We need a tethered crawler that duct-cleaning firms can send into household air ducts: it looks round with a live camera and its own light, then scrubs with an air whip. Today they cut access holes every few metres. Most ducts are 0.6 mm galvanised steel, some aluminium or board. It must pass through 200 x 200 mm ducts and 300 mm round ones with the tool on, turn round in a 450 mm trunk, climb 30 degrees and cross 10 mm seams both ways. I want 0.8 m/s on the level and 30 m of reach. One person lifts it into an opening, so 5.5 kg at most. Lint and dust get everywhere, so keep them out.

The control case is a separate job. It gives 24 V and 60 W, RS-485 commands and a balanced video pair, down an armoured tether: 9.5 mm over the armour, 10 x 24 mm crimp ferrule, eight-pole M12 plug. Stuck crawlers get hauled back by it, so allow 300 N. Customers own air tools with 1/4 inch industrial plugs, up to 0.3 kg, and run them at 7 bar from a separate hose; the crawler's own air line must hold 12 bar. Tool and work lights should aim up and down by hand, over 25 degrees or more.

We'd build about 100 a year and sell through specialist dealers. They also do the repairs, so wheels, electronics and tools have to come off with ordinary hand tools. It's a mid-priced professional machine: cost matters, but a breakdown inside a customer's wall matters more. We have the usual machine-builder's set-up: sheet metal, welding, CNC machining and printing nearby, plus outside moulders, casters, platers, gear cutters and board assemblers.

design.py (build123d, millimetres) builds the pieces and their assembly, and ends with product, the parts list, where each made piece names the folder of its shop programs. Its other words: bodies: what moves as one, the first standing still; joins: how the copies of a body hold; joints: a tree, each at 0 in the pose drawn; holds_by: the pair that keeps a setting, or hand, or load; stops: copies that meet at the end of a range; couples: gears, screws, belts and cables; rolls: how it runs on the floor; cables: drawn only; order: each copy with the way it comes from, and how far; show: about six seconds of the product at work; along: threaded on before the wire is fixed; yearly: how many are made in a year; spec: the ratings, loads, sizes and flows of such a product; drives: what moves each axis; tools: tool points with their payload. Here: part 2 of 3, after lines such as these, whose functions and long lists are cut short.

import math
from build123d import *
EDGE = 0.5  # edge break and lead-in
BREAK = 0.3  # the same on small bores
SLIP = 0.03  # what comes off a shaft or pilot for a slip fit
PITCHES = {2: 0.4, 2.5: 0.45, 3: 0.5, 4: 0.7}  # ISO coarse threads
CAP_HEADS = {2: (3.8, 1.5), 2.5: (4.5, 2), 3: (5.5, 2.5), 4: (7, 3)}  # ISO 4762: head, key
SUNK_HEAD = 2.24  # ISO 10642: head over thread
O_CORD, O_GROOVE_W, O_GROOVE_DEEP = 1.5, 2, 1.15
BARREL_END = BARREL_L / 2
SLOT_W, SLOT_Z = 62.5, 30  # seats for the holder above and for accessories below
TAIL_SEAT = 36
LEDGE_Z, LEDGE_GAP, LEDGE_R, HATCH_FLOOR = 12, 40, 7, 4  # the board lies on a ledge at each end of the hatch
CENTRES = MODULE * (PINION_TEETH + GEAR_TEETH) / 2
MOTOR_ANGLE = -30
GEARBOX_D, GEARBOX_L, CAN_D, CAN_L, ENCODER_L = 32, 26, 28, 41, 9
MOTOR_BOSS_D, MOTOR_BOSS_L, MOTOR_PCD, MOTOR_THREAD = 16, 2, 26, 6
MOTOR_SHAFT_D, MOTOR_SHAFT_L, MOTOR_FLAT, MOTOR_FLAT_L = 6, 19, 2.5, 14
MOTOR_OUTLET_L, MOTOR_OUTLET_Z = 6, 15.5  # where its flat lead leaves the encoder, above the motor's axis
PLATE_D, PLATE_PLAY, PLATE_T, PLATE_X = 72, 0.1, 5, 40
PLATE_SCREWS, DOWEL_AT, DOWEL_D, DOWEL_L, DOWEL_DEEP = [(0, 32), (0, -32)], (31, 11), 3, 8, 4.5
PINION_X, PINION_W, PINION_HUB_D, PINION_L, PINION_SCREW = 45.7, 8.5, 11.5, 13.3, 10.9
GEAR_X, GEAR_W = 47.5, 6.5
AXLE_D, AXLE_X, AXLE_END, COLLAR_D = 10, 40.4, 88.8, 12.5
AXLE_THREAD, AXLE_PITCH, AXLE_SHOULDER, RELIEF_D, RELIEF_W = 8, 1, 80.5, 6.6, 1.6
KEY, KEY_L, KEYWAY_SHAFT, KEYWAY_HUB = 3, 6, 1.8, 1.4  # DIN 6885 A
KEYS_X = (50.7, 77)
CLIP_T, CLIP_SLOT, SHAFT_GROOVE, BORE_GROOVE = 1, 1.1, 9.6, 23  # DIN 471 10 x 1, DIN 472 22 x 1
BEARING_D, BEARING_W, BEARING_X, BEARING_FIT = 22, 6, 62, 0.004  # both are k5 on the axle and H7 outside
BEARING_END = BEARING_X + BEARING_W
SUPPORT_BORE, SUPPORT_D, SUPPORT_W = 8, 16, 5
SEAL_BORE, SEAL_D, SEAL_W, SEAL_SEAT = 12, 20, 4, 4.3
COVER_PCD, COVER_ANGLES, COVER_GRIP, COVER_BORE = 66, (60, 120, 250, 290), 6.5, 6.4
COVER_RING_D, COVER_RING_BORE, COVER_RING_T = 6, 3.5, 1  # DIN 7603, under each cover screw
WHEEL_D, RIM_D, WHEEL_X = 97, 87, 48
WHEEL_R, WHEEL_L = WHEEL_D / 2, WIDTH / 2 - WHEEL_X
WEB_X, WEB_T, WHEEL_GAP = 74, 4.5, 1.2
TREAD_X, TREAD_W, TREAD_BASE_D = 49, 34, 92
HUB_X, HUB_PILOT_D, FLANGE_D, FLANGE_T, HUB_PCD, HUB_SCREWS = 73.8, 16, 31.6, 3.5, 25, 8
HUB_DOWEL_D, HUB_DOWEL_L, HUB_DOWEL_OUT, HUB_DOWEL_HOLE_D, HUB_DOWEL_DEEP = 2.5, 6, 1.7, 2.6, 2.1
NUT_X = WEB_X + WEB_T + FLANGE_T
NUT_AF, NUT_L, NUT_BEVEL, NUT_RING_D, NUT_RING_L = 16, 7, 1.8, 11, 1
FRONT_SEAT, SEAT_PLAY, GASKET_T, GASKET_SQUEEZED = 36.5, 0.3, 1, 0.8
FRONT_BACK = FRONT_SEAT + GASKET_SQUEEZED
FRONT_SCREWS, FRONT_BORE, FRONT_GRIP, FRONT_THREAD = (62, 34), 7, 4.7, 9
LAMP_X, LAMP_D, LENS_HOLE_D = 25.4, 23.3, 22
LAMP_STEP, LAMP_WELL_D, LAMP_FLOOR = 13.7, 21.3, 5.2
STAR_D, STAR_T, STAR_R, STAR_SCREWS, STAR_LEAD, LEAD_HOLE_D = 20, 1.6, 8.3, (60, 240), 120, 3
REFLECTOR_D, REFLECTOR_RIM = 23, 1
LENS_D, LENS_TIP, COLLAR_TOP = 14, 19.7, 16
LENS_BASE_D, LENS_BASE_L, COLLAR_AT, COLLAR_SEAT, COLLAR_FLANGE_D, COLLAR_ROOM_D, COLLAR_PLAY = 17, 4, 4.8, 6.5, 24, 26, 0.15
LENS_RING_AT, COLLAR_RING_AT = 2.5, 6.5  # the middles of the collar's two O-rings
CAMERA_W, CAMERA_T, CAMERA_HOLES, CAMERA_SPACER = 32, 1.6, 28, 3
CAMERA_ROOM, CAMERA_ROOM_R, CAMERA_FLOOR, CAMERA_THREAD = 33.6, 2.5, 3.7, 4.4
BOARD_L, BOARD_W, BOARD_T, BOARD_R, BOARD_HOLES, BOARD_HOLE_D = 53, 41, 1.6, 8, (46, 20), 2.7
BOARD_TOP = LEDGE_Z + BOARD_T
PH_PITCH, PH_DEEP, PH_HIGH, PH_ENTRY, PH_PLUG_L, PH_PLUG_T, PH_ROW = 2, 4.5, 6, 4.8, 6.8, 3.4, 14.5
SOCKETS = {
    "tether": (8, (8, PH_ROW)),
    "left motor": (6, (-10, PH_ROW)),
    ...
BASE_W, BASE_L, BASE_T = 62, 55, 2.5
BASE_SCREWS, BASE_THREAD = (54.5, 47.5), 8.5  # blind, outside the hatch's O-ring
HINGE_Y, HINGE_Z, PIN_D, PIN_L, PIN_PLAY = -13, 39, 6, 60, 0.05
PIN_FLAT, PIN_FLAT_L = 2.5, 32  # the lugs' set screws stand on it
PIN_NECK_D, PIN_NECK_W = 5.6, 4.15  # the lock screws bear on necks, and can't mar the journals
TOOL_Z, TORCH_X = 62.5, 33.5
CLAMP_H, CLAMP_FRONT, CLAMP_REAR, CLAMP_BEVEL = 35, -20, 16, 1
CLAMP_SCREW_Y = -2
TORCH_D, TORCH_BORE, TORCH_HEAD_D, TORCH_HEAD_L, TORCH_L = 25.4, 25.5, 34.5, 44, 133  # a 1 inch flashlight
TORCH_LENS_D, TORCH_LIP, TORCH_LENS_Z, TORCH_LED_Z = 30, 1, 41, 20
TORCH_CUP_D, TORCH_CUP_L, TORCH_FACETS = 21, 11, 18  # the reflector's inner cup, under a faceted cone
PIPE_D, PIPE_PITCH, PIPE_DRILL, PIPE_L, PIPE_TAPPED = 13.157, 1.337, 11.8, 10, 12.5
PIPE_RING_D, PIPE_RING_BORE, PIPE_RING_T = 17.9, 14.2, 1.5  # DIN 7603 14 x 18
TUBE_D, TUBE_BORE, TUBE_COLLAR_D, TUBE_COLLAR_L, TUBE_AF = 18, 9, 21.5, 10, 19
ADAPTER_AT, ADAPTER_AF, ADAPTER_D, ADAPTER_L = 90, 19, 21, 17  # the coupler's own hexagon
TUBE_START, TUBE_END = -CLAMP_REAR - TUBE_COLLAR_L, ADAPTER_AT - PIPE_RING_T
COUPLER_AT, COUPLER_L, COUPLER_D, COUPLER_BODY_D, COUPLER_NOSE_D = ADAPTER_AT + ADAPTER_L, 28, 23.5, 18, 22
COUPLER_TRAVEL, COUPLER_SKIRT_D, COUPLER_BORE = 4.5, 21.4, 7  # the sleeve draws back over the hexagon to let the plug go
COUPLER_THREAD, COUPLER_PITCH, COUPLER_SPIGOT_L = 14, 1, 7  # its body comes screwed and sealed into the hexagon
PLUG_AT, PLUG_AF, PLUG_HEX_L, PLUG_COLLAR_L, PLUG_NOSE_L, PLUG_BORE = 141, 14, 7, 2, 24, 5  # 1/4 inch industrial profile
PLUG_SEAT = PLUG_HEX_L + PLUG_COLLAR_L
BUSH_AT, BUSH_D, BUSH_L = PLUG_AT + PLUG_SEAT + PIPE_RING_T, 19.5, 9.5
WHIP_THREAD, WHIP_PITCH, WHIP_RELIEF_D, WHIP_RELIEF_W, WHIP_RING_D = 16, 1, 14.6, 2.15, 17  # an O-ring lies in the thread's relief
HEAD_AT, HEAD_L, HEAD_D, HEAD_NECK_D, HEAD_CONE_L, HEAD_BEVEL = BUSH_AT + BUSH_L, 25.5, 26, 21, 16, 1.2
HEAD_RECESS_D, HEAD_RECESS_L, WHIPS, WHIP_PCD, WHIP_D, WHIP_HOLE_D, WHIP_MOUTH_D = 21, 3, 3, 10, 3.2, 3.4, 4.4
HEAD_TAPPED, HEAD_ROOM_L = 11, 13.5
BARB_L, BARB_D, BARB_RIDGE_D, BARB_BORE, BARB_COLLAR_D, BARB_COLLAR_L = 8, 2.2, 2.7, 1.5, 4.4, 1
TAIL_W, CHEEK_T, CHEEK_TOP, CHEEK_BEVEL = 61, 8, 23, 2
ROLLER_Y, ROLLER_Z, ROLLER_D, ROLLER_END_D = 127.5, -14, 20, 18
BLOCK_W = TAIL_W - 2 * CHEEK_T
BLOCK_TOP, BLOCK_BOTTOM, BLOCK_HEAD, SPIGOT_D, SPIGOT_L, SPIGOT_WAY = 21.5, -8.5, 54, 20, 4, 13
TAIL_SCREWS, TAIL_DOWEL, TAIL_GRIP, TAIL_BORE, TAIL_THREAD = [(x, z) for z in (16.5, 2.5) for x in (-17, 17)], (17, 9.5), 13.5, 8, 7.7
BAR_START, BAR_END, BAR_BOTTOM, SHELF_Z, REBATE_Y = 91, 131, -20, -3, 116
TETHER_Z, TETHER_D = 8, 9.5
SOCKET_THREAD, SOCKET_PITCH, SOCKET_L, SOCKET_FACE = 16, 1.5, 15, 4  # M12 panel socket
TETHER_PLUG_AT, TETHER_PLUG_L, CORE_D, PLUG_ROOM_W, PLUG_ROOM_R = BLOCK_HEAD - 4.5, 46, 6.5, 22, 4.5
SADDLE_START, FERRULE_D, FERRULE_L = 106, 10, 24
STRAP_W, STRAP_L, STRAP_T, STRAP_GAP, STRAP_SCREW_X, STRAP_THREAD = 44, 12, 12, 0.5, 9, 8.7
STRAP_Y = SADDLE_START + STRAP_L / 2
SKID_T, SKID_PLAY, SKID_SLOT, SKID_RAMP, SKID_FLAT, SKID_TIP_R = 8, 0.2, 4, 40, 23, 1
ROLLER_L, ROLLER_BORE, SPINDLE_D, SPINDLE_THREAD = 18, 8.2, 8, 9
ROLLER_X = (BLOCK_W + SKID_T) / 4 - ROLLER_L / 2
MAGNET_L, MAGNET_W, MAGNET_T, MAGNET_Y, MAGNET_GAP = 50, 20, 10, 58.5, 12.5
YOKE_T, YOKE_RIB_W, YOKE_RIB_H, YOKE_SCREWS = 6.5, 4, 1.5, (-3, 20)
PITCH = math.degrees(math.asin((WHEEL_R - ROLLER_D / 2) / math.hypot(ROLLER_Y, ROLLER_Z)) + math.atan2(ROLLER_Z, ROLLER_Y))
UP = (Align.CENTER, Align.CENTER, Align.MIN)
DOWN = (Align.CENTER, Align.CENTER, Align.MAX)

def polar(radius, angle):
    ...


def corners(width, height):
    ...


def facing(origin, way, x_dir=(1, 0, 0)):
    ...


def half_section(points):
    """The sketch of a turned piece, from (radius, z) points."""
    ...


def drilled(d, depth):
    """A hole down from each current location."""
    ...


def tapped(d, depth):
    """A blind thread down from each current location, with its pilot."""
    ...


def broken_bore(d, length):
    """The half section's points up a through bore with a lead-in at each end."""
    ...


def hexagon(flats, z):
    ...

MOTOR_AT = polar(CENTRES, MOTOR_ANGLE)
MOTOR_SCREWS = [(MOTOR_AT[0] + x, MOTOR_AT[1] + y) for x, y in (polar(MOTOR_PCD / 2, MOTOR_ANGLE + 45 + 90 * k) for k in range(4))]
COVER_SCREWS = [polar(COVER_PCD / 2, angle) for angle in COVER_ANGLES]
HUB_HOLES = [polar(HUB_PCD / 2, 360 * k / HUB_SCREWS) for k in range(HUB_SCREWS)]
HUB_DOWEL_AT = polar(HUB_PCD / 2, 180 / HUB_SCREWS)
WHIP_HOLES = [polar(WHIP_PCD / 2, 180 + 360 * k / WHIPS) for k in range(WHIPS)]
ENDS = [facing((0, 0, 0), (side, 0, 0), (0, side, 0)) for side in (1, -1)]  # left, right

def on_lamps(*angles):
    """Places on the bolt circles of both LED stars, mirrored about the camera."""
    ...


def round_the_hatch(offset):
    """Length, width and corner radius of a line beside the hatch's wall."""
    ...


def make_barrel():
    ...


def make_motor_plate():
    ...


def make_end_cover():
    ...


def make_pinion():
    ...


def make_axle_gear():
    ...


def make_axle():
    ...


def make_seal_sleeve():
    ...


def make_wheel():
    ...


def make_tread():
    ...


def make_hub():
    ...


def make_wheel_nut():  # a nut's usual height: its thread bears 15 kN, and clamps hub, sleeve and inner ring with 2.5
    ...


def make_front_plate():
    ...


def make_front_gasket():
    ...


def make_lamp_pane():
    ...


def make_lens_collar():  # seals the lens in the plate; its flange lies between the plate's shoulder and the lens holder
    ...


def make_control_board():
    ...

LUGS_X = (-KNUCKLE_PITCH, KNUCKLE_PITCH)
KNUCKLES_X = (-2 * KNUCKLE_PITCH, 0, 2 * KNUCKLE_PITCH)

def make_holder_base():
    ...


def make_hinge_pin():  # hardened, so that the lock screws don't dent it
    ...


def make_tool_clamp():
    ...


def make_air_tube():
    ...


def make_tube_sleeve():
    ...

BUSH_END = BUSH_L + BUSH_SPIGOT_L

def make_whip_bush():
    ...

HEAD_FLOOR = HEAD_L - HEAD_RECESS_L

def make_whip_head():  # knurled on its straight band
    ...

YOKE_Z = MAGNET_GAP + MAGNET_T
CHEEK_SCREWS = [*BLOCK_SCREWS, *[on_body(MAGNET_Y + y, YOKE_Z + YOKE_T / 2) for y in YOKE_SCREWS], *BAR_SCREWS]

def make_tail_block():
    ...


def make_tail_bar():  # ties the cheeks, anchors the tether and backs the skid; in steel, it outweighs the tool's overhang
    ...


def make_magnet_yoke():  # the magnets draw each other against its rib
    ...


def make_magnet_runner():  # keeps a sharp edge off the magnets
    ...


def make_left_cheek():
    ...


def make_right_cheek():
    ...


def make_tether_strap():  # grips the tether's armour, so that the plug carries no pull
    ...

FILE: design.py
def make_skid():  # drawn about the spindle; its flat ends on the rollers' circle, 0.8 off the floor
    heel, toe = (polar(ROLLER_D / 2, PITCH - 90 + side * SKID_FLAT) for side in (1, -1))
    start, bottom, wall, top = BAR_START - ROLLER_Y, BAR_BOTTOM - ROLLER_Z, REBATE_Y + SKID_PLAY - ROLLER_Y, SHELF_Z - SKID_PLAY - ROLLER_Z
    tip = (heel[0] + (top - heel[1]) / math.tan(math.radians(SKID_RAMP + PITCH)), top)
    with BuildPart() as skid:
        with BuildSketch() as outline:
            Polygon((start, bottom), toe, heel, tip, (wall, top), (wall, bottom + SKID_SLOT), (start, bottom + SKID_SLOT), align=None)
            fillet(outline.vertices().sort_by(Axis.X)[-1], SKID_TIP_R)
            Circle(ROLLER_BORE / 2, mode=Mode.SUBTRACT)
        extrude(amount=SKID_T)
    return skid.part


def make_roller():  # one half of the crown
    with BuildPart() as roller:
        with BuildSketch(Plane.XZ):
            with BuildLine():
                TangentArc((ROLLER_D / 2, 0), (ROLLER_END_D / 2, ROLLER_L), tangent=(0, 1))
                Polyline((ROLLER_END_D / 2, ROLLER_L), (ROLLER_BORE / 2, ROLLER_L), (ROLLER_BORE / 2, 0), (ROLLER_D / 2, 0))
            make_face()
        revolve(axis=Axis.Z)
    return roller.part


def make_roller_spindle():
    with BuildPart() as spindle:
        Cylinder(SPINDLE_D / 2, BLOCK_W, align=UP)
        chamfer(spindle.edges().filter_by(GeomType.CIRCLE), EDGE)
        with Locations(facing((0, 0, BLOCK_W), (0, 0, 1)), facing((0, 0, 0), (0, 0, -1))):
            tapped(3, SPINDLE_THREAD)
    return spindle.part


# Bought fasteners, bearings and seals

def shank(d, length):
    return [(d / 2, -length + 0.12 * d), (0.38 * d, -length), (0, -length)]


def make_cap_screw(d, length):
    head, key = CAP_HEADS[d]
    with BuildPart() as screw:
        revolve(half_section([(0, d), (0.45 * head, d), (head / 2, 0.9 * d), (head / 2, 0), (d / 2, 0), *shank(d, length)]), Axis.Z)
        extrude(hexagon(key, d), -0.55 * d, mode=Mode.SUBTRACT)
    return screw.part


def make_sunk_screw(d, length):
    head = SUNK_HEAD * d
    with BuildPart() as screw:
        revolve(half_section([(0, 0), (head / 2, 0), (d / 2, (d - head) / 2), *shank(d, length)]), Axis.Z)
        extrude(hexagon(round(1.25 * d) / 2, 0), -0.44 * d, mode=Mode.SUBTRACT)
    return screw.part


def make_set_screw(d, length):
    with BuildPart() as screw:
        revolve(half_section([(0, 0), (d / 2, 0), *shank(d, length)]), Axis.Z)
        extrude(hexagon(d / 2, 0), -0.39 * d, mode=Mode.SUBTRACT)
    return screw.part


def make_dowel(d, length):
    with BuildPart() as dowel:
        Cylinder(d / 2, length, align=UP)
        chamfer(dowel.edges().filter_by(GeomType.CIRCLE), d / 10)
    return dowel.part


def make_ring(outside, bore, length):
    with BuildPart() as ring:
        Cylinder(outside / 2, length, align=UP)
        Hole(bore / 2)
    return ring.part


def make_bearing(bore, outside, width, inner_d, outer_bore):
    """Its outer and its inner ring."""
    with BuildPart() as outer:
        Cylinder(outside / 2, width, align=UP)
        chamfer(outer.edges().filter_by(GeomType.CIRCLE), 0.3)
        Hole(outer_bore / 2)
    with BuildPart() as inner:
        revolve(half_section([*broken_bore(bore, width), (inner_d / 2, width), (inner_d / 2, 0)]), Axis.Z)
    return outer.part, inner.part


def make_o_ring(bore):
    with BuildPart() as ring:
        Torus((bore + O_CORD) / 2, O_CORD / 2)
    return ring.part


def make_hatch_o_ring():  # as it lies in its rebate
    with BuildSketch() as line:
        RectangleRounded(*round_the_hatch(O_CORD / 2))
    path = line.wire()
    with BuildPart() as ring:
        with BuildSketch(Plane(origin=path @ 0, z_dir=path % 0)):
            Circle(O_CORD / 2)
        sweep(path=path)
    return ring.part


def make_shaft_seal():
    r, room = SEAL_BORE / 2, (SEAL_D - SEAL_BORE) / 2
    shape = [(0.93, 0), (1, 0.1), (1, 0.9), (0.93, 1), (0.76, 1), (0.72, 0.28), (0.36, 0.28), (0.36, 0.88), (0.23, 0.95), (0, 0.72), (0.2, 0.28), (0, 0.1), (0.22, 0)]
    with BuildPart() as seal:
        revolve(half_section([(r + a * room, b * SEAL_W) for a, b in shape]), Axis.Z)
    return seal.part


def make_key():
    with BuildPart() as key:
        with BuildSketch():
            SlotOverall(KEY_L, KEY)
        extrude(amount=KEY)
    return key.part


def make_bore_circlip():
    r = BORE_GROOVE / 2
    with BuildPart() as clip:
        with BuildSketch():
            Circle(r)
            with Locations((0, -0.5)):
                Circle(r - 2, mode=Mode.SUBTRACT)
            with Locations((-4.3, -8.3), (4.3, -8.3)):
                Circle(1.9)
                Circle(1, mode=Mode.SUBTRACT)
            Rectangle(5.1, 2 * r, align=(Align.CENTER, Align.MAX), mode=Mode.SUBTRACT)
        extrude(amount=CLIP_T)
    return clip.part


def make_shaft_circlip():
    r = SHAFT_GROOVE / 2
    with BuildPart() as clip:
        with BuildSketch():
            with Locations((0, 0.36)):
                Circle(r + 1.44)
            with Locations((-2.7, -5.9), (2.7, -5.9)):
                Circle(1.6)
                Circle(0.75, mode=Mode.SUBTRACT)
            Circle(r, mode=Mode.SUBTRACT)
            Rectangle(2.4, 4 * r, align=(Align.CENTER, Align.MAX), mode=Mode.SUBTRACT)
        extrude(amount=CLIP_T)
    return clip.part


def make_magnet():
    with BuildPart() as magnet:
        Box(MAGNET_W, MAGNET_L, MAGNET_T, align=DOWN)
        fillet(magnet.edges(), BREAK)
    return magnet.part


# Bought drive and electrics

def make_gearbox():
    with BuildPart() as box:
        Cylinder(GEARBOX_D / 2, GEARBOX_L, align=DOWN)
        chamfer(box.edges().filter_by(GeomType.CIRCLE), 0.4)
        Cylinder((MOTOR_BOSS_D - SLIP) / 2, MOTOR_BOSS_L, align=UP)
        with PolarLocations(MOTOR_PCD / 2, 4, 45):
            drilled(3, MOTOR_THREAD)
        Cylinder(MOTOR_SHAFT_D / 2 + 0.03, 2 * MOTOR_THREAD, mode=Mode.SUBTRACT)
    return box.part


def make_motor():
    with BuildPart() as motor:
        with Locations((0, 0, -GEARBOX_L)):
            Cylinder(CAN_D / 2, CAN_L, align=DOWN)
        fillet(motor.edges().sort_by(Axis.Z)[0], 0.8)
    return motor.part


ENCODER_AT = -GEARBOX_L - CAN_L


def make_encoder():
    with BuildPart() as encoder:
        with Locations((0, 0, ENCODER_AT)):
            Cylinder(CAN_D / 2 - 0.5, ENCODER_L, align=DOWN)
        with Locations((0, MOTOR_OUTLET_Z - 2, ENCODER_AT)):  # the outlet of its flat lead
            Box(9, 6, MOTOR_OUTLET_L, align=DOWN)
    return encoder.part


def make_motor_shaft():
    with BuildPart() as shaft:
        with Locations((0, 0, MOTOR_SHAFT_L)):
            Cylinder((MOTOR_SHAFT_D - 0.01) / 2, MOTOR_SHAFT_L + MOTOR_THREAD, align=DOWN)
        chamfer(shaft.edges().sort_by(Axis.Z)[-1], 0.4)
        with Locations((MOTOR_FLAT + 1, 0, MOTOR_SHAFT_L)):
            Box(2, MOTOR_SHAFT_D, MOTOR_FLAT_L, align=DOWN, mode=Mode.SUBTRACT)
    return shaft.part


def ph_width(pins):
    return (pins - 1) * PH_PITCH + 2.7


def make_ph_socket(pins):
    """It stands on the board's top, with its mouth up."""
    with BuildPart() as socket:
        Box(ph_width(pins) + 1.2, PH_DEEP, PH_HIGH, align=UP)
        with Locations((0, 0, PH_HIGH)):
            Box(ph_width(pins), PH_PLUG_T, PH_ENTRY, align=DOWN, mode=Mode.SUBTRACT)
            Box(1.6, PH_DEEP, PH_ENTRY, align=(Align.CENTER, Align.MIN, Align.MAX), mode=Mode.SUBTRACT)  # keyway
    return socket.part


def make_ph_plug(pins):
    with BuildPart() as plug:
        with Locations((0, 0, PH_HIGH - PH_ENTRY)):
            Box(ph_width(pins) + 0.04, PH_PLUG_T + 0.04, PH_PLUG_L, align=UP)  # a friction lock
            Box(1.4, PH_DEEP / 2, PH_PLUG_L, align=(Align.CENTER, Align.MIN, Align.MIN))
    return plug.part


CAMERA_FACE = CAMERA_FLOOR - CAMERA_SPACER
CAMERA_OUTLET = (-8, 9, -CAMERA_T - 1.5)


def make_camera_board():
    with BuildPart() as board:
        with BuildSketch():
            RectangleRounded(CAMERA_W, CAMERA_W, 2)
            with Locations(*corners(CAMERA_HOLES, CAMERA_HOLES)):
                Circle(1.1, mode=Mode.SUBTRACT)
        extrude(amount=-CAMERA_T)
        with Locations(CAMERA_OUTLET):
            Box(4, 6, 3, align=(Align.MAX, Align.CENTER, Align.CENTER))
        with Locations((2, -3, -CAMERA_T)):
            Box(10, 10, 1.2, align=DOWN)
    return board.part


LENS_GLASS_D, LENS_GLASS_Z = 6, LENS_TIP - CAMERA_FACE - 1.5


def make_camera_lens():  # M12 x 0.5 barrel in its holder
    tip, r, base = LENS_TIP - CAMERA_FACE, LENS_D / 2, LENS_BASE_D / 2
    with BuildPart() as lens:
        revolve(half_section([(0, 0), (base, 0), (base, LENS_BASE_L), (r, LENS_BASE_L), (r, tip - EDGE), (r - EDGE, tip), (r - 1.5, tip), (LENS_GLASS_D / 2, LENS_GLASS_Z), (0, LENS_GLASS_Z)]), Axis.Z)
    return lens.part


def make_dome(d, high):
    with BuildPart() as dome:
        with BuildSketch(Plane.XZ):
            with BuildLine():
                TangentArc((0, high), (d / 2, 0), tangent=(1, 0))
                Polyline((d / 2, 0), (0, 0), (0, high))
            make_face()
        revolve(axis=Axis.Z)
    return dome.part


def make_led_star():
    with BuildPart() as star:
        with BuildSketch():
            Circle(STAR_D / 2)
            with PolarLocations(STAR_R + 1, 6):
                SlotCenterToCenter(2, 2.4, mode=Mode.SUBTRACT)
        extrude(amount=STAR_T)
    return star.part


def make_lamp_reflector():
    deep, r = LAMP_STEP - LAMP_FLOOR - STAR_T - EDGE, LAMP_WELL_D / 2 - 0.2
    with BuildPart() as reflector:
        revolve(half_section([(3.6, -deep), (r, 0), (REFLECTOR_D / 2, 0), (REFLECTOR_D / 2, REFLECTOR_RIM), (r, REFLECTOR_RIM), (2.8, -deep)]), Axis.Z)
    return reflector.part


def make_tether_socket():
    with BuildPart() as socket:
        Cylinder(10, SOCKET_FACE, align=UP)
        chamfer(socket.edges().sort_by(Axis.Z)[-1], 0.4)
        Cylinder(SOCKET_THREAD / 2, SOCKET_L, align=DOWN)
        with Locations((0, 0, SOCKET_FACE)):
            drilled(12, 9)
        with Locations((0, 0, SOCKET_FACE - EDGE)):
            Cylinder(4.2, 9, align=DOWN)
        with Locations((0, 0, -SOCKET_L)):
            with Locations((0, 0), *[polar(2.75, 90 + 360 * k / 7) for k in range(7)]):
                Cylinder(0.6, 4, align=DOWN)  # solder cups
    return socket.part


def make_tether_plug():
    with BuildPart() as plug:
        revolve(half_section([
            (4.35, 0), (5.6, 0), (6, 0.4), (6, 8.5), (10, 8.5), (10, 14), (9, 14), (9, 14.5), (9.5, 14.5), (9.5, TETHER_PLUG_L - 10),
            (8.7, TETHER_PLUG_L - 10), (8.7, TETHER_PLUG_L), (CORE_D / 2, TETHER_PLUG_L), (CORE_D / 2, TETHER_PLUG_L - 12), (0, TETHER_PLUG_L - 12), (0, 9), (4.35, 9),
        ]), Axis.Z)
        with Locations((0, 0, 8.5)):
            with PolarLocations(10, 24):
                Box(0.7, 0.7, 5.5, align=UP, mode=Mode.SUBTRACT)
    return plug.part


# Bought flashlights and air fittings

def make_flashlight():
    r, head, tail = TORCH_D / 2, TORCH_HEAD_D / 2, TORCH_HEAD_L - TORCH_L
    with BuildPart() as torch:
        revolve(half_section([
            (0, tail + 2), (r - 5, tail + 2), (r - 5, tail), (r - 3, tail), (r, tail + 5), (r, tail + 16), (r - 0.7, tail + 16.5), (r - 0.7, tail + 18), (r, tail + 18.5),
            (r, 0), (head - 2.5, 0), (head - 1.5, 2), (head, 24), (head, 30), (head - 1.2, 31), (head - 1.2, 32.5), (head - 0.2, 33.5),
            (head - 0.2, TORCH_HEAD_L - 2), (head - 1.2, TORCH_HEAD_L), (TORCH_LENS_D / 2 - 0.2, TORCH_HEAD_L), (TORCH_LENS_D / 2 - TORCH_LIP, TORCH_LENS_Z + 1.5),
            (TORCH_LENS_D / 2, TORCH_LENS_Z + 1.5), (TORCH_LENS_D / 2, TORCH_LED_Z), (0, TORCH_LED_Z),
        ]), Axis.Z)
        with Locations((0, 0, TORCH_HEAD_L + 5)):  # the bezel's crown
            with PolarLocations(head - 1.5, 6, 30):
                Cylinder(6, 6, rotation=(0, 90, 0), mode=Mode.SUBTRACT)
        with Locations((0, 0, tail)):  # the tail cap's flutes
            with PolarLocations(r + 4, 6):
                Cylinder(5, 14, align=UP, mode=Mode.SUBTRACT)
        with Locations((0, -r, tail + 21)):  # the grip's flat
            Box(TORCH_D, 2, 32, align=UP, mode=Mode.SUBTRACT)
    return torch.part


def make_flashlight_reflector():
    r, cup, deep = TORCH_LENS_D / 2, TORCH_CUP_D / 2, TORCH_LENS_Z - TORCH_LED_Z
    with BuildPart() as reflector:
        with BuildSketch(Plane.XZ):
            with BuildLine():
                RadiusArc((cup, TORCH_CUP_L), (3.5, 0), 18)
                Polyline((3.5, 0), (r, 0), (r, deep), (cup, deep), (cup, TORCH_CUP_L))
            make_face()
        revolve(axis=Axis.Z)
        for z, radius in ((TORCH_CUP_L, cup + 1), (deep, r - TORCH_LIP)):
            with BuildSketch(Plane.XY.offset(z)):
                RegularPolygon(radius, TORCH_FACETS)
        loft(mode=Mode.SUBTRACT)
    return reflector.part


def make_flashlight_lens():
    with BuildPart() as lens:
        Cylinder(TORCH_LENS_D / 2, 1.5, align=UP)
    return lens.part


def make_adapter():
    r, corner = ADAPTER_AF / 2, ADAPTER_D / 2
    with BuildPart() as adapter:
        revolve(half_section([(0, 0), (r - 0.2, 0), (corner, 0.7), (corner, ADAPTER_L - EDGE), (corner - EDGE, ADAPTER_L), (0, ADAPTER_L)]), Axis.Z)
        extrude(hexagon(ADAPTER_AF, 0), ADAPTER_L, mode=Mode.INTERSECT)
        Cylinder(PIPE_D / 2, PIPE_L, align=DOWN)
        Hole(COUPLER_BORE / 2)
        with Locations((0, 0, ADAPTER_L)):
            drilled(COUPLER_THREAD, COUPLER_SPIGOT_L + 2 * COUPLER_PITCH)
    return adapter.part


def make_coupler_body():
    r, nose, tip = COUPLER_BODY_D / 2, COUPLER_NOSE_D / 2, PLUG_AT - PLUG_NOSE_L - COUPLER_AT
    with BuildPart() as body:
        revolve(half_section([
            (COUPLER_BORE / 2, -COUPLER_SPIGOT_L), (COUPLER_THREAD / 2, -COUPLER_SPIGOT_L), (COUPLER_THREAD / 2, 0),
            (r, 0), (r, COUPLER_L - 2.5), (nose, COUPLER_L - 2.5), (nose, COUPLER_L - 0.8), (nose - 0.8, COUPLER_L),
            (5.9, COUPLER_L), (5.9, tip + 9), (3.95, tip + 9), (3.95, tip), (COUPLER_BORE / 2, tip),
        ]), Axis.Z)
        with Locations((0, 0, tip + 14.75)):  # four balls lock in the plug's groove
            with PolarLocations(5.7, 4):
                Sphere(1.55)
    return body.part


def make_coupler_sleeve():
    r, bore, skirt, end, grooves = COUPLER_D / 2, COUPLER_BODY_D / 2 + SLIP, COUPLER_SKIRT_D / 2, COUPLER_L - 2.5, (7, 13, 19)
    bands = [point for z in grooves for point in ((r, z - 1), (r - 0.7, z - 0.5), (r - 0.7, z + 0.5), (r, z + 1))]
    with BuildPart() as sleeve:
        revolve(half_section([
            (bore, COUPLER_TRAVEL), (skirt, COUPLER_TRAVEL), (skirt, 0.5), (r - BREAK, 0.5), (r, 0.5 + BREAK), *bands, (r, end - 0.6), (r - 0.6, end), (bore, end),
        ]), Axis.Z)
        with BuildSketch(Plane.XY.offset(grooves[0])):  # the two bands between the grooves are knurled
            with PolarLocations(r, 48):
                Rectangle(0.6, 0.6, rotation=45)
        extrude(amount=grooves[-1] - grooves[0], mode=Mode.SUBTRACT)
    return sleeve.part


def make_air_plug():
    """Its nose points to -z from the hexagon, and its collar bears on the sealing ring."""
    tip = -PLUG_NOSE_L
    with BuildPart() as plug:
        revolve(half_section([(0, tip), (3.45, tip), (3.95, tip + 0.5), (3.95, tip + 9), (5.9, tip + 11), (5.9, tip + 12.5), (4, tip + 14), (4, tip + 15.5), (5.9, tip + 17), (5.9, 0), (0, 0)]), Axis.Z)
        extrude(hexagon(PLUG_AF, 0), PLUG_HEX_L)
        with Locations((0, 0, PLUG_SEAT)):
            Cylinder(PIPE_RING_D / 2, PLUG_COLLAR_L, align=DOWN)
            Cylinder(PIPE_D / 2, PIPE_L, align=UP)
        Hole(PLUG_BORE / 2)
    return plug.part


def make_whip_barb():
    r, collar = BARB_D / 2, BARB_COLLAR_D / 2
    ridges = [point for z in (2.5, 4.5, 6.5) for point in ((r, z), (BARB_RIDGE_D / 2, z), (r, z + 1.2))]
    with BuildPart() as barb:
        revolve(half_section([(0, -BARB_COLLAR_L), (collar, -BARB_COLLAR_L), (collar, 0), (r, 0), *ridges, (r - 0.1, BARB_L), (0, BARB_L)]), Axis.Z)
        Hole(BARB_BORE / 2)
    return barb.part


WHIP_ROOT_L = HEAD_FLOOR - HEAD_ROOM_L + 1


def make_whip_tube():  # its root, swollen by the insert
    swollen, r = WHIP_HOLE_D / 2 + 0.02, WHIP_D / 2
    with BuildPart() as tube:
        revolve(half_section([(BARB_D / 2, 0), (swollen, 0), (swollen, BARB_L), (r, BARB_L + 1), (r, WHIP_ROOT_L), (1, WHIP_ROOT_L), (1, BARB_L + 1), (BARB_D / 2, BARB_L)]), Axis.Z)
    return tube.part


# Places

BODY = Pos(0, 0, WHEEL_R) * Rot(-PITCH, 0, 0)


def place(origin, way, x_dir=(1, 0, 0)):
    return BODY * facing(origin, way, x_dir).location


SIDES = [BODY * end.location for end in ENDS]
AXLES = [side * Rot(0, 0, MOTOR_ANGLE) for side in SIDES]
MOTORS = [axle * Pos(CENTRES, 0, PLATE_X) for axle in AXLES]
TREADS = [Pos(0, 0, WHEEL_R) * end.location for end in ENDS]
FRONT = place((0, -FRONT_BACK, 0), (0, -1, 0))
LAMPS = [FRONT * Pos(x, 0, 0) for x in (LAMP_X, -LAMP_X)]
BOARD = BODY * Pos(0, 0, LEDGE_Z)
PLUGS = {name: BODY * Pos(*at, BOARD_TOP) for name, (_, at) in SOCKETS.items()}
HINGE = BODY * Pos(0, HINGE_Y, HINGE_Z)
AIR = place((0, 0, TOOL_Z), (0, -1, 0))
TORCHES = [AIR * Pos(x, 0, -CLAMP_FRONT) for x in (TORCH_X, -TORCH_X)]
TETHER = place((0, 0, TETHER_Z), (0, 1, 0), (-1, 0, 0))
YOKE = Pos(0, MAGNET_Y, YOKE_Z)
ROLLERS = [side * Pos(hand * ROLLER_Y, ROLLER_Z, 0) for side, hand in zip(SIDES, (1, -1))]
FERRULE_AT = SADDLE_START - EDGE
INLET_AT = TUBE_START - PIPE_RING_T - PLUG_SEAT
FLIP = Rot(180, 0, 0)

if __name__ == "__main__":
    motor_plate, end_cover, pinion, axle_gear, axle = make_motor_plate(), make_end_cover(), make_pinion(), make_axle_gear(), make_axle()
    seal_sleeve, wheel, tread, hub, wheel_nut = make_seal_sleeve(), make_wheel(), make_tread(), make_hub(), make_wheel_nut()
    gearbox, motor, encoder, motor_shaft = make_gearbox(), make_motor(), make_encoder(), make_motor_shaft()
    outer_ring, inner_ring = make_bearing(AXLE_D, BEARING_D, BEARING_W, 13.8, 14.4)
    support_outer_ring, support_inner_ring = make_bearing(SUPPORT_BORE, SUPPORT_D, SUPPORT_W, 10.6, 11.2)
    shaft_seal, roller, magnet = make_shaft_seal(), make_roller(), make_magnet()
    key, bore_circlip, shaft_circlip, cover_ring = make_key(), make_bore_circlip(), make_shaft_circlip(), make_o_ring(PLATE_D)
    led_star, emitter, lamp_reflector, lamp_pane = make_led_star(), make_dome(4, 1.8), make_lamp_reflector(), make_lamp_pane()
    flashlight, flashlight_reflector, flashlight_lens = make_flashlight(), make_flashlight_reflector(), make_flashlight_lens()
    air_plug, whip_barb, whip_root, spacer = make_air_plug(), make_whip_barb(), make_whip_tube(), make_ring(4, 2.2, CAMERA_SPACER)
    sockets, plugs = ({pins: make(pins) for pins in (2, 3, 6, 8)} for make in (make_ph_socket, make_ph_plug))
    caps = {size: make_cap_screw(*size) for size in ((2, 6), (2, 8), (2.5, 5), (3, 10), (3, 16), (3, 20), (4, 20))}
    sunk = {size: make_sunk_screw(*size) for size in ((2.5, 8), (3, 10), (3, 16), (4, 16))}
    grubs = {size: make_set_screw(*size) for size in ((3, 3), (4, 4), (4, 8))}
    hub_dowel, plate_dowel, lead_bush = make_dowel(HUB_DOWEL_D, HUB_DOWEL_L), make_dowel(DOWEL_D, DOWEL_L), make_ring(LEAD_HOLE_D + 0.3, 1.6, LAMP_FLOOR)
    sealing_ring, pipe_ring = make_ring(COVER_RING_D, COVER_RING_BORE, COVER_RING_T), make_ring(PIPE_RING_D, PIPE_RING_BORE, PIPE_RING_T)

    assembly = Compound(children=[
        BODY * make_barrel(),  # Barrel-1
        BOARD * make_control_board(),  # Control board-1
        *[BOARD * Pos(*at, BOARD_T) * caps[2.5, 5] for at in corners(*BOARD_HOLES)],  # Board screw
        PLUGS["tether"] * sockets[8],  # Supply socket-1
        PLUGS["tether"] * plugs[8],  # Supply plug-1
        *[PLUGS[name] * sockets[6] for name in ("left motor", "right motor")],  # Motor socket
        *[PLUGS[name] * plugs[6] for name in ("left motor", "right motor")],  # Motor plug
        PLUGS["camera"] * sockets[3],  # Camera socket-1
        PLUGS["camera"] * plugs[3],  # Camera plug-1
        *[PLUGS[name] * sockets[2] for name in ("left lamp", "right lamp")],  # Lamp socket
        *[PLUGS[name] * plugs[2] for name in ("left lamp", "right lamp")],  # Lamp plug

        *[at * gearbox for at in MOTORS],  # Gearbox
        *[at * motor for at in MOTORS],  # Motor
        *[at * Rot(0, 0, -MOTOR_ANGLE) * encoder for at in MOTORS],  # Encoder
        *[at * motor_shaft for at in MOTORS],  # Motor shaft
        *[side * Pos(0, 0, PLATE_X) * motor_plate for side in SIDES],  # Motor plate
        *[side * Pos(*at, PLATE_X + PLATE_T) * sunk[3, 10] for side in SIDES for at in MOTOR_SCREWS],  # Motor screw
        *[side * Pos(*at, PLATE_X + PLATE_T) * sunk[3, 10] for side in SIDES for at in PLATE_SCREWS],  # Plate screw
        *[side * Pos(*DOWEL_AT, PLATE_X - DOWEL_L / 2) * plate_dowel for side in SIDES],  # Plate dowel
        *[at * Pos(0, 0, PINION_X - PLATE_X) * pinion for at in MOTORS],  # Pinion
        *[at * Pos(MOTOR_FLAT + 3, 0, PINION_X - PLATE_X + PINION_SCREW) * Rot(0, 90, 0) * grubs[3, 3] for at in MOTORS],  # Pinion screw
        *[side * Pos(0, 0, BARREL_END - O_GROOVE_DEEP / 2) * cover_ring for side in SIDES],  # Cover O-ring
        *[side * Pos(0, 0, BARREL_END) * end_cover for side in SIDES],  # End cover
        *[side * Pos(*at, BARREL_END + COVER_GRIP) * sealing_ring for side in SIDES for at in COVER_SCREWS],  # Sealing ring
        *[side * Pos(*at, BARREL_END + COVER_GRIP + COVER_RING_T) * caps[3, 16] for side in SIDES for at in COVER_SCREWS],  # Cover screw
        *[side * Pos(0, 0, BEARING_END + SEAL_SEAT) * FLIP * shaft_seal for side in SIDES],  # Shaft seal
        *[at * Pos(0, 0, BEARING_X) * outer_ring for at in AXLES],  # Bearing outer ring
        *[at * Pos(0, 0, BEARING_X) * inner_ring for at in AXLES],  # Bearing inner ring
        *[at * Pos(0, 0, AXLE_X) * support_outer_ring for at in AXLES],  # Support bearing outer ring
        *[at * Pos(0, 0, AXLE_X) * support_inner_ring for at in AXLES],  # Support bearing inner ring
        *[side * Pos(0, 0, BEARING_X - CLIP_T) * bore_circlip for side in SIDES],  # Bearing circlip
        *[at * Pos(0, 0, AXLE_X) * axle for at in AXLES],  # Axle
        *[at * Pos(AXLE_D / 2 - KEYWAY_SHAFT, 0, x) * Rot(0, 90, 0) * key for at in AXLES for x in KEYS_X],  # Key
        *[at * Pos(0, 0, GEAR_X) * axle_gear for at in AXLES],  # Axle gear
        *[at * Pos(0, 0, GEAR_X - CLIP_T) * shaft_circlip for at in AXLES],  # Gear circlip
        *[at * Pos(0, 0, BEARING_END) * seal_sleeve for at in AXLES],  # Seal sleeve

        *[at * Pos(0, 0, WHEEL_X) * wheel for at in AXLES],  # Wheel
        *[at * Pos(0, 0, TREAD_X) * tread for at in TREADS],  # Tread
        *[at * Pos(0, 0, HUB_X) * hub for at in AXLES],  # Hub
        *[at * Pos(*HUB_DOWEL_AT, WEB_X + WEB_T + HUB_DOWEL_OUT - HUB_DOWEL_L) * hub_dowel for at in AXLES],  # Hub dowel
        *[at * Pos(*hole, NUT_X) * sunk[2.5, 8] for at in AXLES for hole in HUB_HOLES],  # Hub screw
        *[at * Pos(0, 0, NUT_X) * wheel_nut for at in AXLES],  # Wheel nut

        FRONT * Pos(0, 0, -(GASKET_T + GASKET_SQUEEZED) / 2) * make_front_gasket(),  # Front gasket-1
        FRONT * make_front_plate(),  # Front plate-1
        *[FRONT * Pos(*at, FRONT_GRIP) * caps[3, 10] for at in corners(*FRONT_SCREWS)],  # Front screw
        *[FRONT * Pos(*at, 0) * lead_bush for at in on_lamps(STAR_LEAD)],  # Lead bush
        *[at * Pos(0, 0, LAMP_FLOOR) * led_star for at in LAMPS],  # LED star
        *[at * Pos(0, 0, LAMP_FLOOR + STAR_T) * emitter for at in LAMPS],  # LED
        *[FRONT * Pos(*at, LAMP_FLOOR + STAR_T) * caps[2, 6] for at in on_lamps(*STAR_SCREWS)],  # Star screw
        *[at * Pos(0, 0, LAMP_STEP) * lamp_reflector for at in LAMPS],  # Lamp reflector
        *[at * Pos(0, 0, LAMP_STEP + REFLECTOR_RIM) * lamp_pane for at in LAMPS],  # Lamp pane
        FRONT * Pos(0, 0, COLLAR_AT) * make_lens_collar(),  # Lens collar-1
        FRONT * Pos(0, 0, COLLAR_AT + LENS_RING_AT) * make_o_ring(LENS_D - 0.5),  # Lens O-ring-1

        FRONT * Pos(0, 0, COLLAR_AT + COLLAR_RING_AT) * make_o_ring(LENS_HOLE_D - 2.5),  # Collar O-ring-1
        FRONT * Pos(0, 0, CAMERA_FACE) * make_camera_board(),  # Camera board-1
        FRONT * Pos(0, 0, CAMERA_FACE) * make_camera_lens(),  # Camera lens-1
        FRONT * Pos(0, 0, CAMERA_FACE + LENS_GLASS_Z) * make_dome(LENS_GLASS_D, 1),  # Camera glass-1
        *[FRONT * Pos(*at, CAMERA_FACE) * spacer for at in corners(CAMERA_HOLES, CAMERA_HOLES)],  # Camera spacer
        *[FRONT * Pos(*at, CAMERA_FACE - CAMERA_T) * FLIP * caps[2, 8] for at in corners(CAMERA_HOLES, CAMERA_HOLES)],  # Camera screw

        HINGE * make_holder_base(),  # Holder base-1
        BODY * Pos(0, 0, SLOT_Z - O_GROOVE_DEEP / 2) * make_hatch_o_ring(),  # Hatch O-ring-1
        *[BODY * Pos(*at, SLOT_Z + BASE_T) * sunk[3, 10] for at in corners(*BASE_SCREWS)],  # Base screw
        HINGE * Pos(-PIN_L / 2, 0, 0) * Rot(0, 90, 0) * make_hinge_pin(),  # Hinge pin-1
        *[HINGE * Pos(x, -PIN_FLAT - 3, 0) * Rot(90, 0, 0) * grubs[3, 3] for x in LUGS_X],  # Pin screw
        HINGE * make_tool_clamp(),  # Tool clamp-1
        *[HINGE * Pos(x, -PIN_NECK_D / 2 - 4, 0) * Rot(90, 0, 0) * grubs[4, 4] for x in KNUCKLES_X[::2]],  # Tilt lock screw
        *[at * flashlight for at in TORCHES],  # Flashlight
        *[at * Pos(0, 0, TORCH_LED_Z) * flashlight_reflector for at in TORCHES],  # Flashlight reflector
        *[at * Pos(0, 0, TORCH_LED_Z) * emitter for at in TORCHES],  # Flashlight LED
        *[at * Pos(0, 0, TORCH_LENS_Z) * flashlight_lens for at in TORCHES],  # Flashlight lens
        *[BODY * Pos(x, CLAMP_SCREW_Y, TOOL_Z + TORCH_D / 2 + 4) * grubs[4, 4] for x in (TORCH_X, -TORCH_X)],  # Flashlight screw
        BODY * Pos(0, CLAMP_SCREW_Y, TOOL_Z + TUBE_D / 2 - SLIP + 8) * grubs[4, 8],  # Tube screw-1
        AIR * Pos(0, 0, TUBE_START) * make_air_tube(),  # Air tube-1
        AIR * Pos(0, 0, INLET_AT) * air_plug,  # Air inlet plug-1
        AIR * Pos(0, 0, -CLAMP_FRONT) * make_tube_sleeve(),  # Tube sleeve-1
        *[AIR * Pos(0, 0, at) * pipe_ring for at in (TUBE_START - PIPE_RING_T, TUBE_END, BUSH_AT - PIPE_RING_T)],  # Pipe sealing ring
        AIR * Pos(0, 0, ADAPTER_AT) * make_adapter(),  # Adapter-1
        AIR * Pos(0, 0, COUPLER_AT) * make_coupler_body(),  # Coupler body-1
        AIR * Pos(0, 0, COUPLER_AT) * make_coupler_sleeve(),  # Coupler sleeve-1
        AIR * Pos(0, 0, PLUG_AT) * air_plug,  # Whip plug-1
        AIR * Pos(0, 0, BUSH_AT) * make_whip_bush(),  # Whip bush-1
        AIR * Pos(0, 0, HEAD_AT) * make_whip_head(),  # Whip head-1
        AIR * Pos(0, 0, HEAD_AT + WHIP_RELIEF_W / 2) * make_o_ring(14),  # Whip O-ring-1
        *[AIR * Pos(*at, HEAD_AT + HEAD_ROOM_L) * whip_root for at in WHIP_HOLES],  # Whip tube
        *[AIR * Pos(*at, HEAD_AT + HEAD_ROOM_L) * whip_barb for at in WHIP_HOLES],  # Whip barb

        BODY * make_tail_block(),  # Tail block-1
        TETHER * Pos(0, 0, TAIL_SEAT - O_GROOVE_DEEP / 2) * make_o_ring(SPIGOT_D),  # Tail O-ring-1
        place((TAIL_DOWEL[0], TAIL_SEAT - DOWEL_L / 2, TAIL_DOWEL[1]), (0, 1, 0)) * plate_dowel,  # Tail dowel-1
        *[place((x, TAIL_SEAT + TAIL_GRIP, z), (0, 1, 0)) * caps[4, 20] for x, z in TAIL_SCREWS],  # Tail screw
        SIDES[0] * Pos(0, 0, BLOCK_W / 2) * make_left_cheek(),  # Left cheek-1
        SIDES[1] * Pos(0, 0, BLOCK_W / 2) * make_right_cheek(),  # Right cheek-1
        *[side * Pos(hand * y, z, TAIL_W / 2) * sunk[4, 16] for y, z in CHEEK_SCREWS for side, hand in zip(SIDES, (1, -1))],  # Cheek screw
        YOKE * make_magnet_yoke(),  # Magnet yoke-1
        *[YOKE * Pos(side * (YOKE_RIB_W + MAGNET_W) / 2, 0, 0) * magnet for side in (1, -1)],  # Magnet
        YOKE * Pos(0, 0, -MAGNET_T) * make_magnet_runner(),  # Magnet runner-1
        BODY * make_tail_bar(),  # Tail bar-1
        ROLLERS[0] * Pos(0, 0, -BLOCK_W / 2) * make_roller_spindle(),  # Roller spindle-1
        ROLLERS[0] * Pos(0, 0, -SKID_T / 2) * make_skid(),  # Skid-1
        *[at * Pos(0, 0, ROLLER_X) * roller for at in ROLLERS],  # Roller
        *[at * Pos(0, 0, TAIL_W / 2) * sunk[3, 16] for at in ROLLERS],  # Spindle screw
        TETHER * Pos(0, 0, BLOCK_HEAD) * make_tether_socket(),  # Tether socket-1
        TETHER * Pos(0, 0, TETHER_PLUG_AT) * make_tether_plug(),  # Tether plug-1
        TETHER * Pos(0, 0, FERRULE_AT) * make_ring(FERRULE_D, CORE_D + 0.3, FERRULE_L),  # Armour ferrule-1
        BODY * Pos(0, STRAP_Y, TETHER_Z + STRAP_GAP) * make_tether_strap(),  # Tether strap-1
        *[BODY * Pos(x, STRAP_Y, TETHER_Z + STRAP_GAP + STRAP_T) * caps[3, 20] for x in (-STRAP_SCREW_X, STRAP_SCREW_X)],  # Strap screw
    ])


def point(frame, x=0, y=0, z=0):
    return [round(v, 3) for v in (frame * Pos(x, y, z)).position]


def way(frame, x=0, y=0, z=0):
    return [round(v, 5) for v in ((frame * Pos(x, y, z)).position - frame.position).normalized()]


def copies(name, *numbers):
    return [f"{name}-{n}" for n in numbers]


def of_side(name, side, each=1):
    """The copies of a piece that belong to the left (1) or right (2) side."""
    return copies(name, *range((side - 1) * each + 1, side * each + 1))


def made(name, material, finish, **more):
    return {name: {"folder": name.lower().replace(" ", "_"), "material": material, "finish": finish, **more}}


def bought(name, what, material, finish, grams, **more):
    return {name: {"bought": what, "material": material, "finish": finish, "grams": grams, **more}}


def thread(male, d, pitch, start, end, at=(0, 0)):
    return {"male": male, "d": d, "pitch": pitch, "from": [*at, start], "to": [*at, end]}


def put(names, frame=None, towards=(0, 0, 1), travel=30):
    step = {"put": [names] if isinstance(names, str) else names}
    return step if frame is None else {**step, "from": way(frame, *towards), "travel": travel}


def group(name, *steps):
    return {"group": name, "steps": list(steps)}


def cable(d, finish, *points):
    """Each point: the body that holds it, its frame, its place and its heading there."""
    return {"d": d, "finish": finish, "through": [[body, point(frame, *at), way(frame, *heading)] for body, frame, at, heading in points]}


INWARD, OUTWARD = (0, 0, -1), (0, 0, 1)
NAMES = {1: "left", 2: "right"}


def drive_steps(n):
    side, motor_at, axle_at = SIDES[n - 1], MOTORS[n - 1], AXLES[n - 1]
    return [
        put(f"Plate dowel-{n}", side),
        group(
            f"{NAMES[n]} drive",
            put(f"Motor plate-{n}"),
            put([f"{part}-{n}" for part in ("Gearbox", "Motor", "Encoder", "Motor shaft")], side, INWARD),
            put(of_side("Motor screw", n, 4), side),
            put(f"Pinion-{n}", side),
            put(f"Pinion screw-{n}", motor_at, (1, 0, 0), 10),
        ),
        put(f"@{NAMES[n]} drive", side, travel=90),
        put(of_side("Plate screw", n, 2), side),
        put(f"Cover O-ring-{n}", side),
        group(
            f"{NAMES[n]} cover",
            put(f"End cover-{n}"),
            put(f"Shaft seal-{n}", side, INWARD, 35),
            # Each bearing is pressed on to the bare axle by its inner ring, and only slides into its housing
            group(f"{NAMES[n]} axle", put(f"Axle-{n}"), put([f"Bearing outer ring-{n}", f"Bearing inner ring-{n}"], side, travel=35)),
            put(f"@{NAMES[n]} axle", side, INWARD, 55),
            put(f"Bearing circlip-{n}", side, INWARD),
            put(f"Key-{2 * n - 1}", axle_at, (1, 0, 0), 10),
            put(f"Axle gear-{n}", side, INWARD, 20),
            put(f"Gear circlip-{n}", side, INWARD, 10),
            put([f"Support bearing outer ring-{n}", f"Support bearing inner ring-{n}"], side, INWARD, 10),
            put(f"Seal sleeve-{n}", side),
            put(f"Key-{2 * n}", axle_at, (1, 0, 0), 10),
        ),
        put(f"@{NAMES[n]} cover", side),
        put(of_side("Sealing ring", n, 4), side),
        put(of_side("Cover screw", n, 4), side),
    ]


def wheel_steps(n):
    side = SIDES[n - 1]
    return [
        group(
            f"{NAMES[n]} wheel",
            put(f"Wheel-{n}"),
            put(f"Tread-{n}", side, travel=45),
            put(f"Hub dowel-{n}", side, travel=20),
            put(f"Hub-{n}", side),
            put(of_side("Hub screw", n, HUB_SCREWS), side),
        ),
        put(f"@{NAMES[n]} wheel", side, travel=45),
        put(f"Wheel nut-{n}", side),  # the tread is held while it is tightened
    ]


def cheek_screws(pair):
    """Each cheek's two screws in the block (0), the yoke (1) or the bar (2)."""
    return [put(copies("Cheek screw", 4 * pair + n, 4 * pair + n + 2), SIDES[n - 1], travel=20) for n in NAMES]


LEAD_D, LEAD_R = 1.2, 3.7  # the leads inside are flat
PLUG_TOP = BOARD_TOP + PH_HIGH - PH_ENTRY + PH_PLUG_L


def into_plug(name):
    """Up between the board's edge and the hatch's wall, and over into its plug."""
    x, y = SOCKETS[name][1]
    out = math.copysign(1, y)
    return loop(((x, y + 2 * out * LEAD_R, BOARD_TOP + 2), (0, 0, 1)), ((x, y + 2 * out * LEAD_R, PLUG_TOP), (0, 0, 1)), ((x, y + out * LEAD_R, PLUG_TOP + LEAD_R), (0, -out, 0)), ((x, y, PLUG_TOP), (0, 0, -1)))


def loop(*points):
    """A lead's way, by places and headings in the body."""
    return [("body", BODY, at, heading) for at, heading in points]


def motor_lead(n):
    """From the encoder along the motor's back."""
    name, hand = f"{NAMES[n]} motor", 3 - 2 * n
    start = ("body", SIDES[n - 1], (MOTOR_AT[0], MOTOR_AT[1] + MOTOR_OUTLET_Z, PLATE_X + ENCODER_AT), OUTWARD)
    along = loop(((SOCKETS[name][1][0] - hand * 6, hand * 20.5, MOTOR_AT[1] + MOTOR_OUTLET_Z), (hand, hand * 0.3, 0)))
    return cable(LEAD_D, "grey plastic", start, *along, *into_plug(name))


def lamp_lead(n):
    at, name = on_lamps(STAR_LEAD)[n - 1], f"{NAMES[n]} lamp"
    return cable(LEAD_D, "red plastic", ("body", FRONT, (*at, LAMP_FLOOR), INWARD), ("body", FRONT, (*at, -0.5), INWARD), *loop(*LAMP_WAYS[n]), *into_plug(name))


LAMP_WAYS = {1: [((14, -30, 7), (-1, 0.2, 0)), ((5, -26, 8), (-1, 0.8, 0.3))], 2: [((-18, -28, 8), (0.4, 1, 0.2))]}
CAMERA_WAY = loop(((-3.5, -29.5, 9), (0, 1, 0)))
SUPPLY_WAY = loop(((4, 27, 9), (0.6, -1, 0)))


def whip_tube(hole, x, bow, curl):
    floor, lying = Pos(), WHIP_D / 2
    return cable(
        WHIP_D, YELLOW,
        ("holder", AIR, (*hole, HEAD_AT + HEAD_ROOM_L + WHIP_ROOT_L), (0, 0, 1)),
        ("holder", AIR, (*hole, HEAD_AT + HEAD_L + 2), (0, -0.15, 1)),
        ("holder", floor, (x, 14 - bow, 128), (0, -0.45, -1)),
        ("body", floor, (x, -bow, 58), (0, 0.03, -1)),
        ("body", floor, (x + 8, 42 - bow, lying), (0.35, 1, 0)),
        ("body", floor, (x + 8 + curl, 122 - bow, lying), (curl / 45, 1, 0)),
    )


ALU, STAINLESS, GEAR_STEEL, MILD_STEEL, ACETAL = "aluminium 6061-T6", "stainless steel 303", "alloy steel 42CrMo4", "mild steel S235", "acetal (POM)"
RED, CLEAR_ALU, YELLOW = "#a51824 anodised", "aluminium", "#d8d426 plastic"
GEAR_MOTOR = "planetary gear motor 32 mm, 24 V, 18 W, 19:1, 310 rpm, 0.48 N m, 1.1 A, two-channel Hall encoder"
CAMERA = "board camera 32 x 32, 3.6 mm M12 lens, 380 TV lines, 12 V 1 W"
LED = "white power LED on a 20 mm aluminium star, 1 W, 350 mA, 160 lm"
FLASHLIGHT = "LED flashlight 160 lm, 1 inch body, with its cells"
COUPLER = "air quick coupler 1/4 inch industrial with sprung sleeve and its plug, G1/4 male, 20 bar"
PLUG_THREAD = thread(True, PIPE_D, PIPE_PITCH, PLUG_SEAT, PLUG_SEAT + PIPE_L)
SCREWS = {
    "Board screw": "ISO4762 M2.5x5", "Motor screw": "ISO10642 M3x10", "Plate screw": "ISO10642 M3x10",
    "Pinion screw": "ISO4026 M3x3", "Cover screw": "ISO4762 M3x16", "Hub screw": "ISO10642 M2.5x8", "Star screw": "ISO4762 M2x6",
    "Camera screw": "ISO4762 M2x8", "Base screw": "ISO10642 M3x10", "Pin screw": "ISO4026 M3x3", "Flashlight screw": "ISO4026 M4x4",
    "Tube screw": "ISO4026 M4x8", "Tail screw": "ISO4762 M4x20", "Cheek screw": "ISO10642 M4x16", "Strap screw": "ISO4762 M3x20",
    "Plate dowel": "ISO2338 3x8", "Tail dowel": "ISO2338 3x8", "Hub dowel": "ISO2338 2.5x6",
}
BLACK_SCREWS = {"Front screw": "ISO4762 M3x10", "Tilt lock screw": "ISO4026 M4x4", "Spindle screw": "ISO10642 M3x16"}
BOARD_LEADS = {"Supply": (8, 1), "Motor": (6, 2), "Camera": (3, 1), "Lamp": (2, 2)}  # pins, copies
HOLDER_PARTS = [
    "Tool clamp-1", "Tube screw-1", "Air tube-1", "Air inlet plug-1", "Tube sleeve-1", "Adapter-1", "Coupler body-1",
    "Whip plug-1", "Whip bush-1", "Whip O-ring-1", "Whip head-1",
    *[copy for part in ("Pipe sealing ring", "Whip tube", "Whip barb") for copy in copies(part, 1, 2, 3)],
    *[f"{part}-{n}" for part in ("Tilt lock screw", "Flashlight", "Flashlight reflector", "Flashlight LED", "Flashlight lens", "Flashlight screw") for n in NAMES],
]

product = {
    "name": "Two-wheeled duct inspection and cleaning crawler",
    "yearly": 100,
    "pieces": {
        **made("Barrel", ALU, RED),
        **made("Motor plate", ALU, CLEAR_ALU),
        **made("End cover", ALU, RED),
        **made("Pinion", GEAR_STEEL, "blackened steel"),
        **made("Axle gear", GEAR_STEEL, "blackened steel"),
        **made("Axle", STAINLESS, "stainless steel", threads=[thread(True, AXLE_THREAD, AXLE_PITCH, AXLE_SHOULDER + RELIEF_W - AXLE_X, AXLE_END - AXLE_X)]),
        **made("Seal sleeve", "stainless steel 420", "stainless steel"),
        **made("Wheel", ALU, CLEAR_ALU),
        **made("Tread", "rubber NBR", "#6a6c76 rubber"),
        **made("Hub", ALU, RED),
        **made("Wheel nut", ALU, RED, threads=[thread(False, AXLE_THREAD, AXLE_PITCH, 0, NUT_L - NUT_RING_L)]),
        **made("Front plate", ALU, CLEAR_ALU),
        **made("Front gasket", "silicone", "black rubber"),
        **made("Lamp pane", "acrylic", "clear"),
        **made("Lens collar", ACETAL, "black plastic"),
        **made("Control board", "FR4", "green plastic"),
        **made("Holder base", ALU, CLEAR_ALU),
        **made("Hinge pin", "stainless steel 420", "stainless steel"),
        **made("Tool clamp", ALU, CLEAR_ALU),
        **made("Air tube", STAINLESS, "stainless steel"),
        **made("Tube sleeve", ACETAL, "black plastic"),
        **made("Whip bush", "brass C360", "brass", threads=[thread(True, WHIP_THREAD, WHIP_PITCH, BUSH_L + WHIP_RELIEF_W, BUSH_END)]),
        **made("Whip head", ALU, CLEAR_ALU, threads=[thread(False, WHIP_THREAD, WHIP_PITCH, WHIP_RELIEF_W, HEAD_TAPPED)]),
        **made("Tail block", ALU, CLEAR_ALU),
        **made("Tail bar", MILD_STEEL, "zinc steel"),
        **made("Magnet yoke", MILD_STEEL, "zinc steel"),
        **made("Magnet runner", "stainless steel 304", "stainless steel"),
        **made("Left cheek", "stainless steel 304", "stainless steel"),
        **made("Right cheek", "stainless steel 304", "stainless steel"),
        **made("Tether strap", MILD_STEEL, "zinc steel"),
        **made("Skid", ACETAL, "black plastic"),
        **made("Roller", ACETAL, "black plastic"),
        **made("Roller spindle", STAINLESS, "stainless steel"),

        **{name: {"bought": what, "finish": "stainless steel"} for name, what in SCREWS.items()},
        **{name: {"bought": what, "finish": "blackened steel"} for name, what in BLACK_SCREWS.items()},
        "Bearing outer ring": {"bought": "BEARING 6900"},
        "Bearing inner ring": {"bought": "BEARING 6900"},
        "Support bearing outer ring": {"bought": "BEARING 688"},
        "Support bearing inner ring": {"bought": "BEARING 688"},
        "Tail O-ring": {"bought": "ORING 20x1.5"},
        "Whip O-ring": {"bought": "ORING 14x1.5"},
        "Cover O-ring": {"bought": "ORING 72x1.5"},
        "Lens O-ring": {"bought": "ORING 13.5x1.5"},
        "Collar O-ring": {"bought": "ORING 19.5x1.5"},
        **bought("Hatch O-ring", "O-ring 58 x 1.5, nbr, laid in an oblong rebate", "rubber NBR", "black rubber", 0.4),
        **bought("Pipe sealing ring", "flat sealing ring DIN 7603 14 x 18 x 1.5, soft aluminium", "aluminium", "aluminium", 0.4),
        **bought("Magnet", "block magnet 50 x 20 x 10, neodymium N48, magnetised through its thickness, epoxy coated", "neodymium", "black paint", 75),
        **bought("Sealing ring", "flat sealing ring DIN 7603 3.5 x 6 x 1, soft aluminium", "aluminium", "aluminium", 0.05),
        **bought("Shaft seal", "rotary shaft seal 12 x 20 x 4, type AS, nbr", "rubber", "black rubber", 2),
        **bought("Key", "parallel key DIN6885 A 3 x 3 x 6, steel C45", "steel C45", "bright steel", 0.4),
        **bought("Bearing circlip", "bore circlip DIN 472 22 x 1, groove 23 x 1.1", "spring steel", "blackened spring steel", 1, flexible=True),
        **bought("Gear circlip", "shaft circlip DIN 471 10 x 1, groove 9.6 x 1.1", "spring steel", "blackened spring steel", 0.4, flexible=True),
        **bought("Camera spacer", "round spacer M2 x 3, bore 2.2, outside 4, nylon", "pa6", "natural white nylon", 0.03),
        **bought("Gearbox", GEAR_MOTOR, "steel and zinc", "steel", 125,
                 threads=[thread(False, 3, PITCHES[3], 0, -MOTOR_THREAD, polar(MOTOR_PCD / 2, 45 + 90 * k)) for k in range(4)]),
        **bought("Motor", GEAR_MOTOR, "zinc steel", "grey zinc steel", 125),
        **bought("Encoder", GEAR_MOTOR, "pa66", "black plastic", 10),
        **bought("Motor shaft", GEAR_MOTOR, "steel C45", "steel", 5),
        **{k: v for name, (pins, _) in BOARD_LEADS.items() for part, what in (("socket", f"board header JST B{pins}B-PH-K"), ("plug", f"keyed crimp housing JST PHR-{pins}"))
           for k, v in bought(f"{name} {part}", f"{what}, 2 A a pin", "pa66", "white plastic", 0.1 * pins).items()},
        **bought("Camera board", CAMERA, "FR4", "green plastic", 6),
        **bought("Camera lens", CAMERA, "aluminium", "black plastic", 6),
        **bought("Camera glass", CAMERA, "glass", "#1c1c3a plastic", 0.1),
        **bought("Lead bush", "silicone cable sleeve, bore 1.6, for a 3 mm hole", "silicone", "black rubber", 0.03),
        **bought("LED star", LED, "aluminium", "white paint", 1.4),
        **bought("LED", LED, "silicone", "#e6e696 plastic", 0.05),
        **bought("Lamp reflector", "metallised LED reflector 23 mm, 30 degrees", "PC", "chrome", 0.6),
        **bought("Flashlight", FLASHLIGHT, "aluminium", "black paint", 140),
        **bought("Flashlight reflector", FLASHLIGHT, "aluminium", "chrome", 8),
        **bought("Flashlight LED", FLASHLIGHT, "silicone", "#e6e696 plastic", 0.05),
        **bought("Flashlight lens", FLASHLIGHT, "glass", "clear", 2),
        **bought("Adapter", COUPLER, "brass", "brass", 35,
                 threads=[thread(True, PIPE_D, PIPE_PITCH, 0, -PIPE_L), thread(False, COUPLER_THREAD, COUPLER_PITCH, ADAPTER_L, ADAPTER_L - COUPLER_SPIGOT_L - 2 * COUPLER_PITCH)]),
        **bought("Coupler body", COUPLER, "brass", "brass", 53, threads=[thread(True, COUPLER_THREAD, COUPLER_PITCH, 0, -COUPLER_SPIGOT_L)]),
        **bought("Coupler sleeve", COUPLER, "steel", "zinc steel", 30),
        **bought("Whip plug", COUPLER, "steel", "zinc steel", 28, threads=[PLUG_THREAD]),
        **bought("Air inlet plug", "air plug 1/4 inch industrial, G1/4 male, 20 bar", "steel", "zinc steel", 28, threads=[PLUG_THREAD]),
        **bought("Whip barb", "barbed tube insert with collar for 1/8 inch tube, brass", "brass", "brass", 0.3),
        **bought("Whip tube", "polyurethane air tube 1/8 inch, bore 2, 10 bar", "TPU", YELLOW, 0.06),
        **bought("Tether socket", "circular connector M12 A, 8 pins, panel, front mount, 30 V, 2 A", "brass, nickel plated", "nickel", 21,
                 threads=[thread(True, SOCKET_THREAD, SOCKET_PITCH, -SOCKET_L, 0), thread(False, 12, 1, SOCKET_FACE - 9, SOCKET_FACE)]),
        **bought("Tether plug", "circular cable plug M12 A, 8 pins, straight, metal shell, 30 V, 2 A", "brass, nickel plated", "nickel", 45,
                 threads=[thread(True, 12, 1, 0, 8.5)]),
        **bought("Armour ferrule", "crimp ferrule of the stainless armoured tether, 10 x 24", "stainless steel 304", "stainless steel", 8),
    },
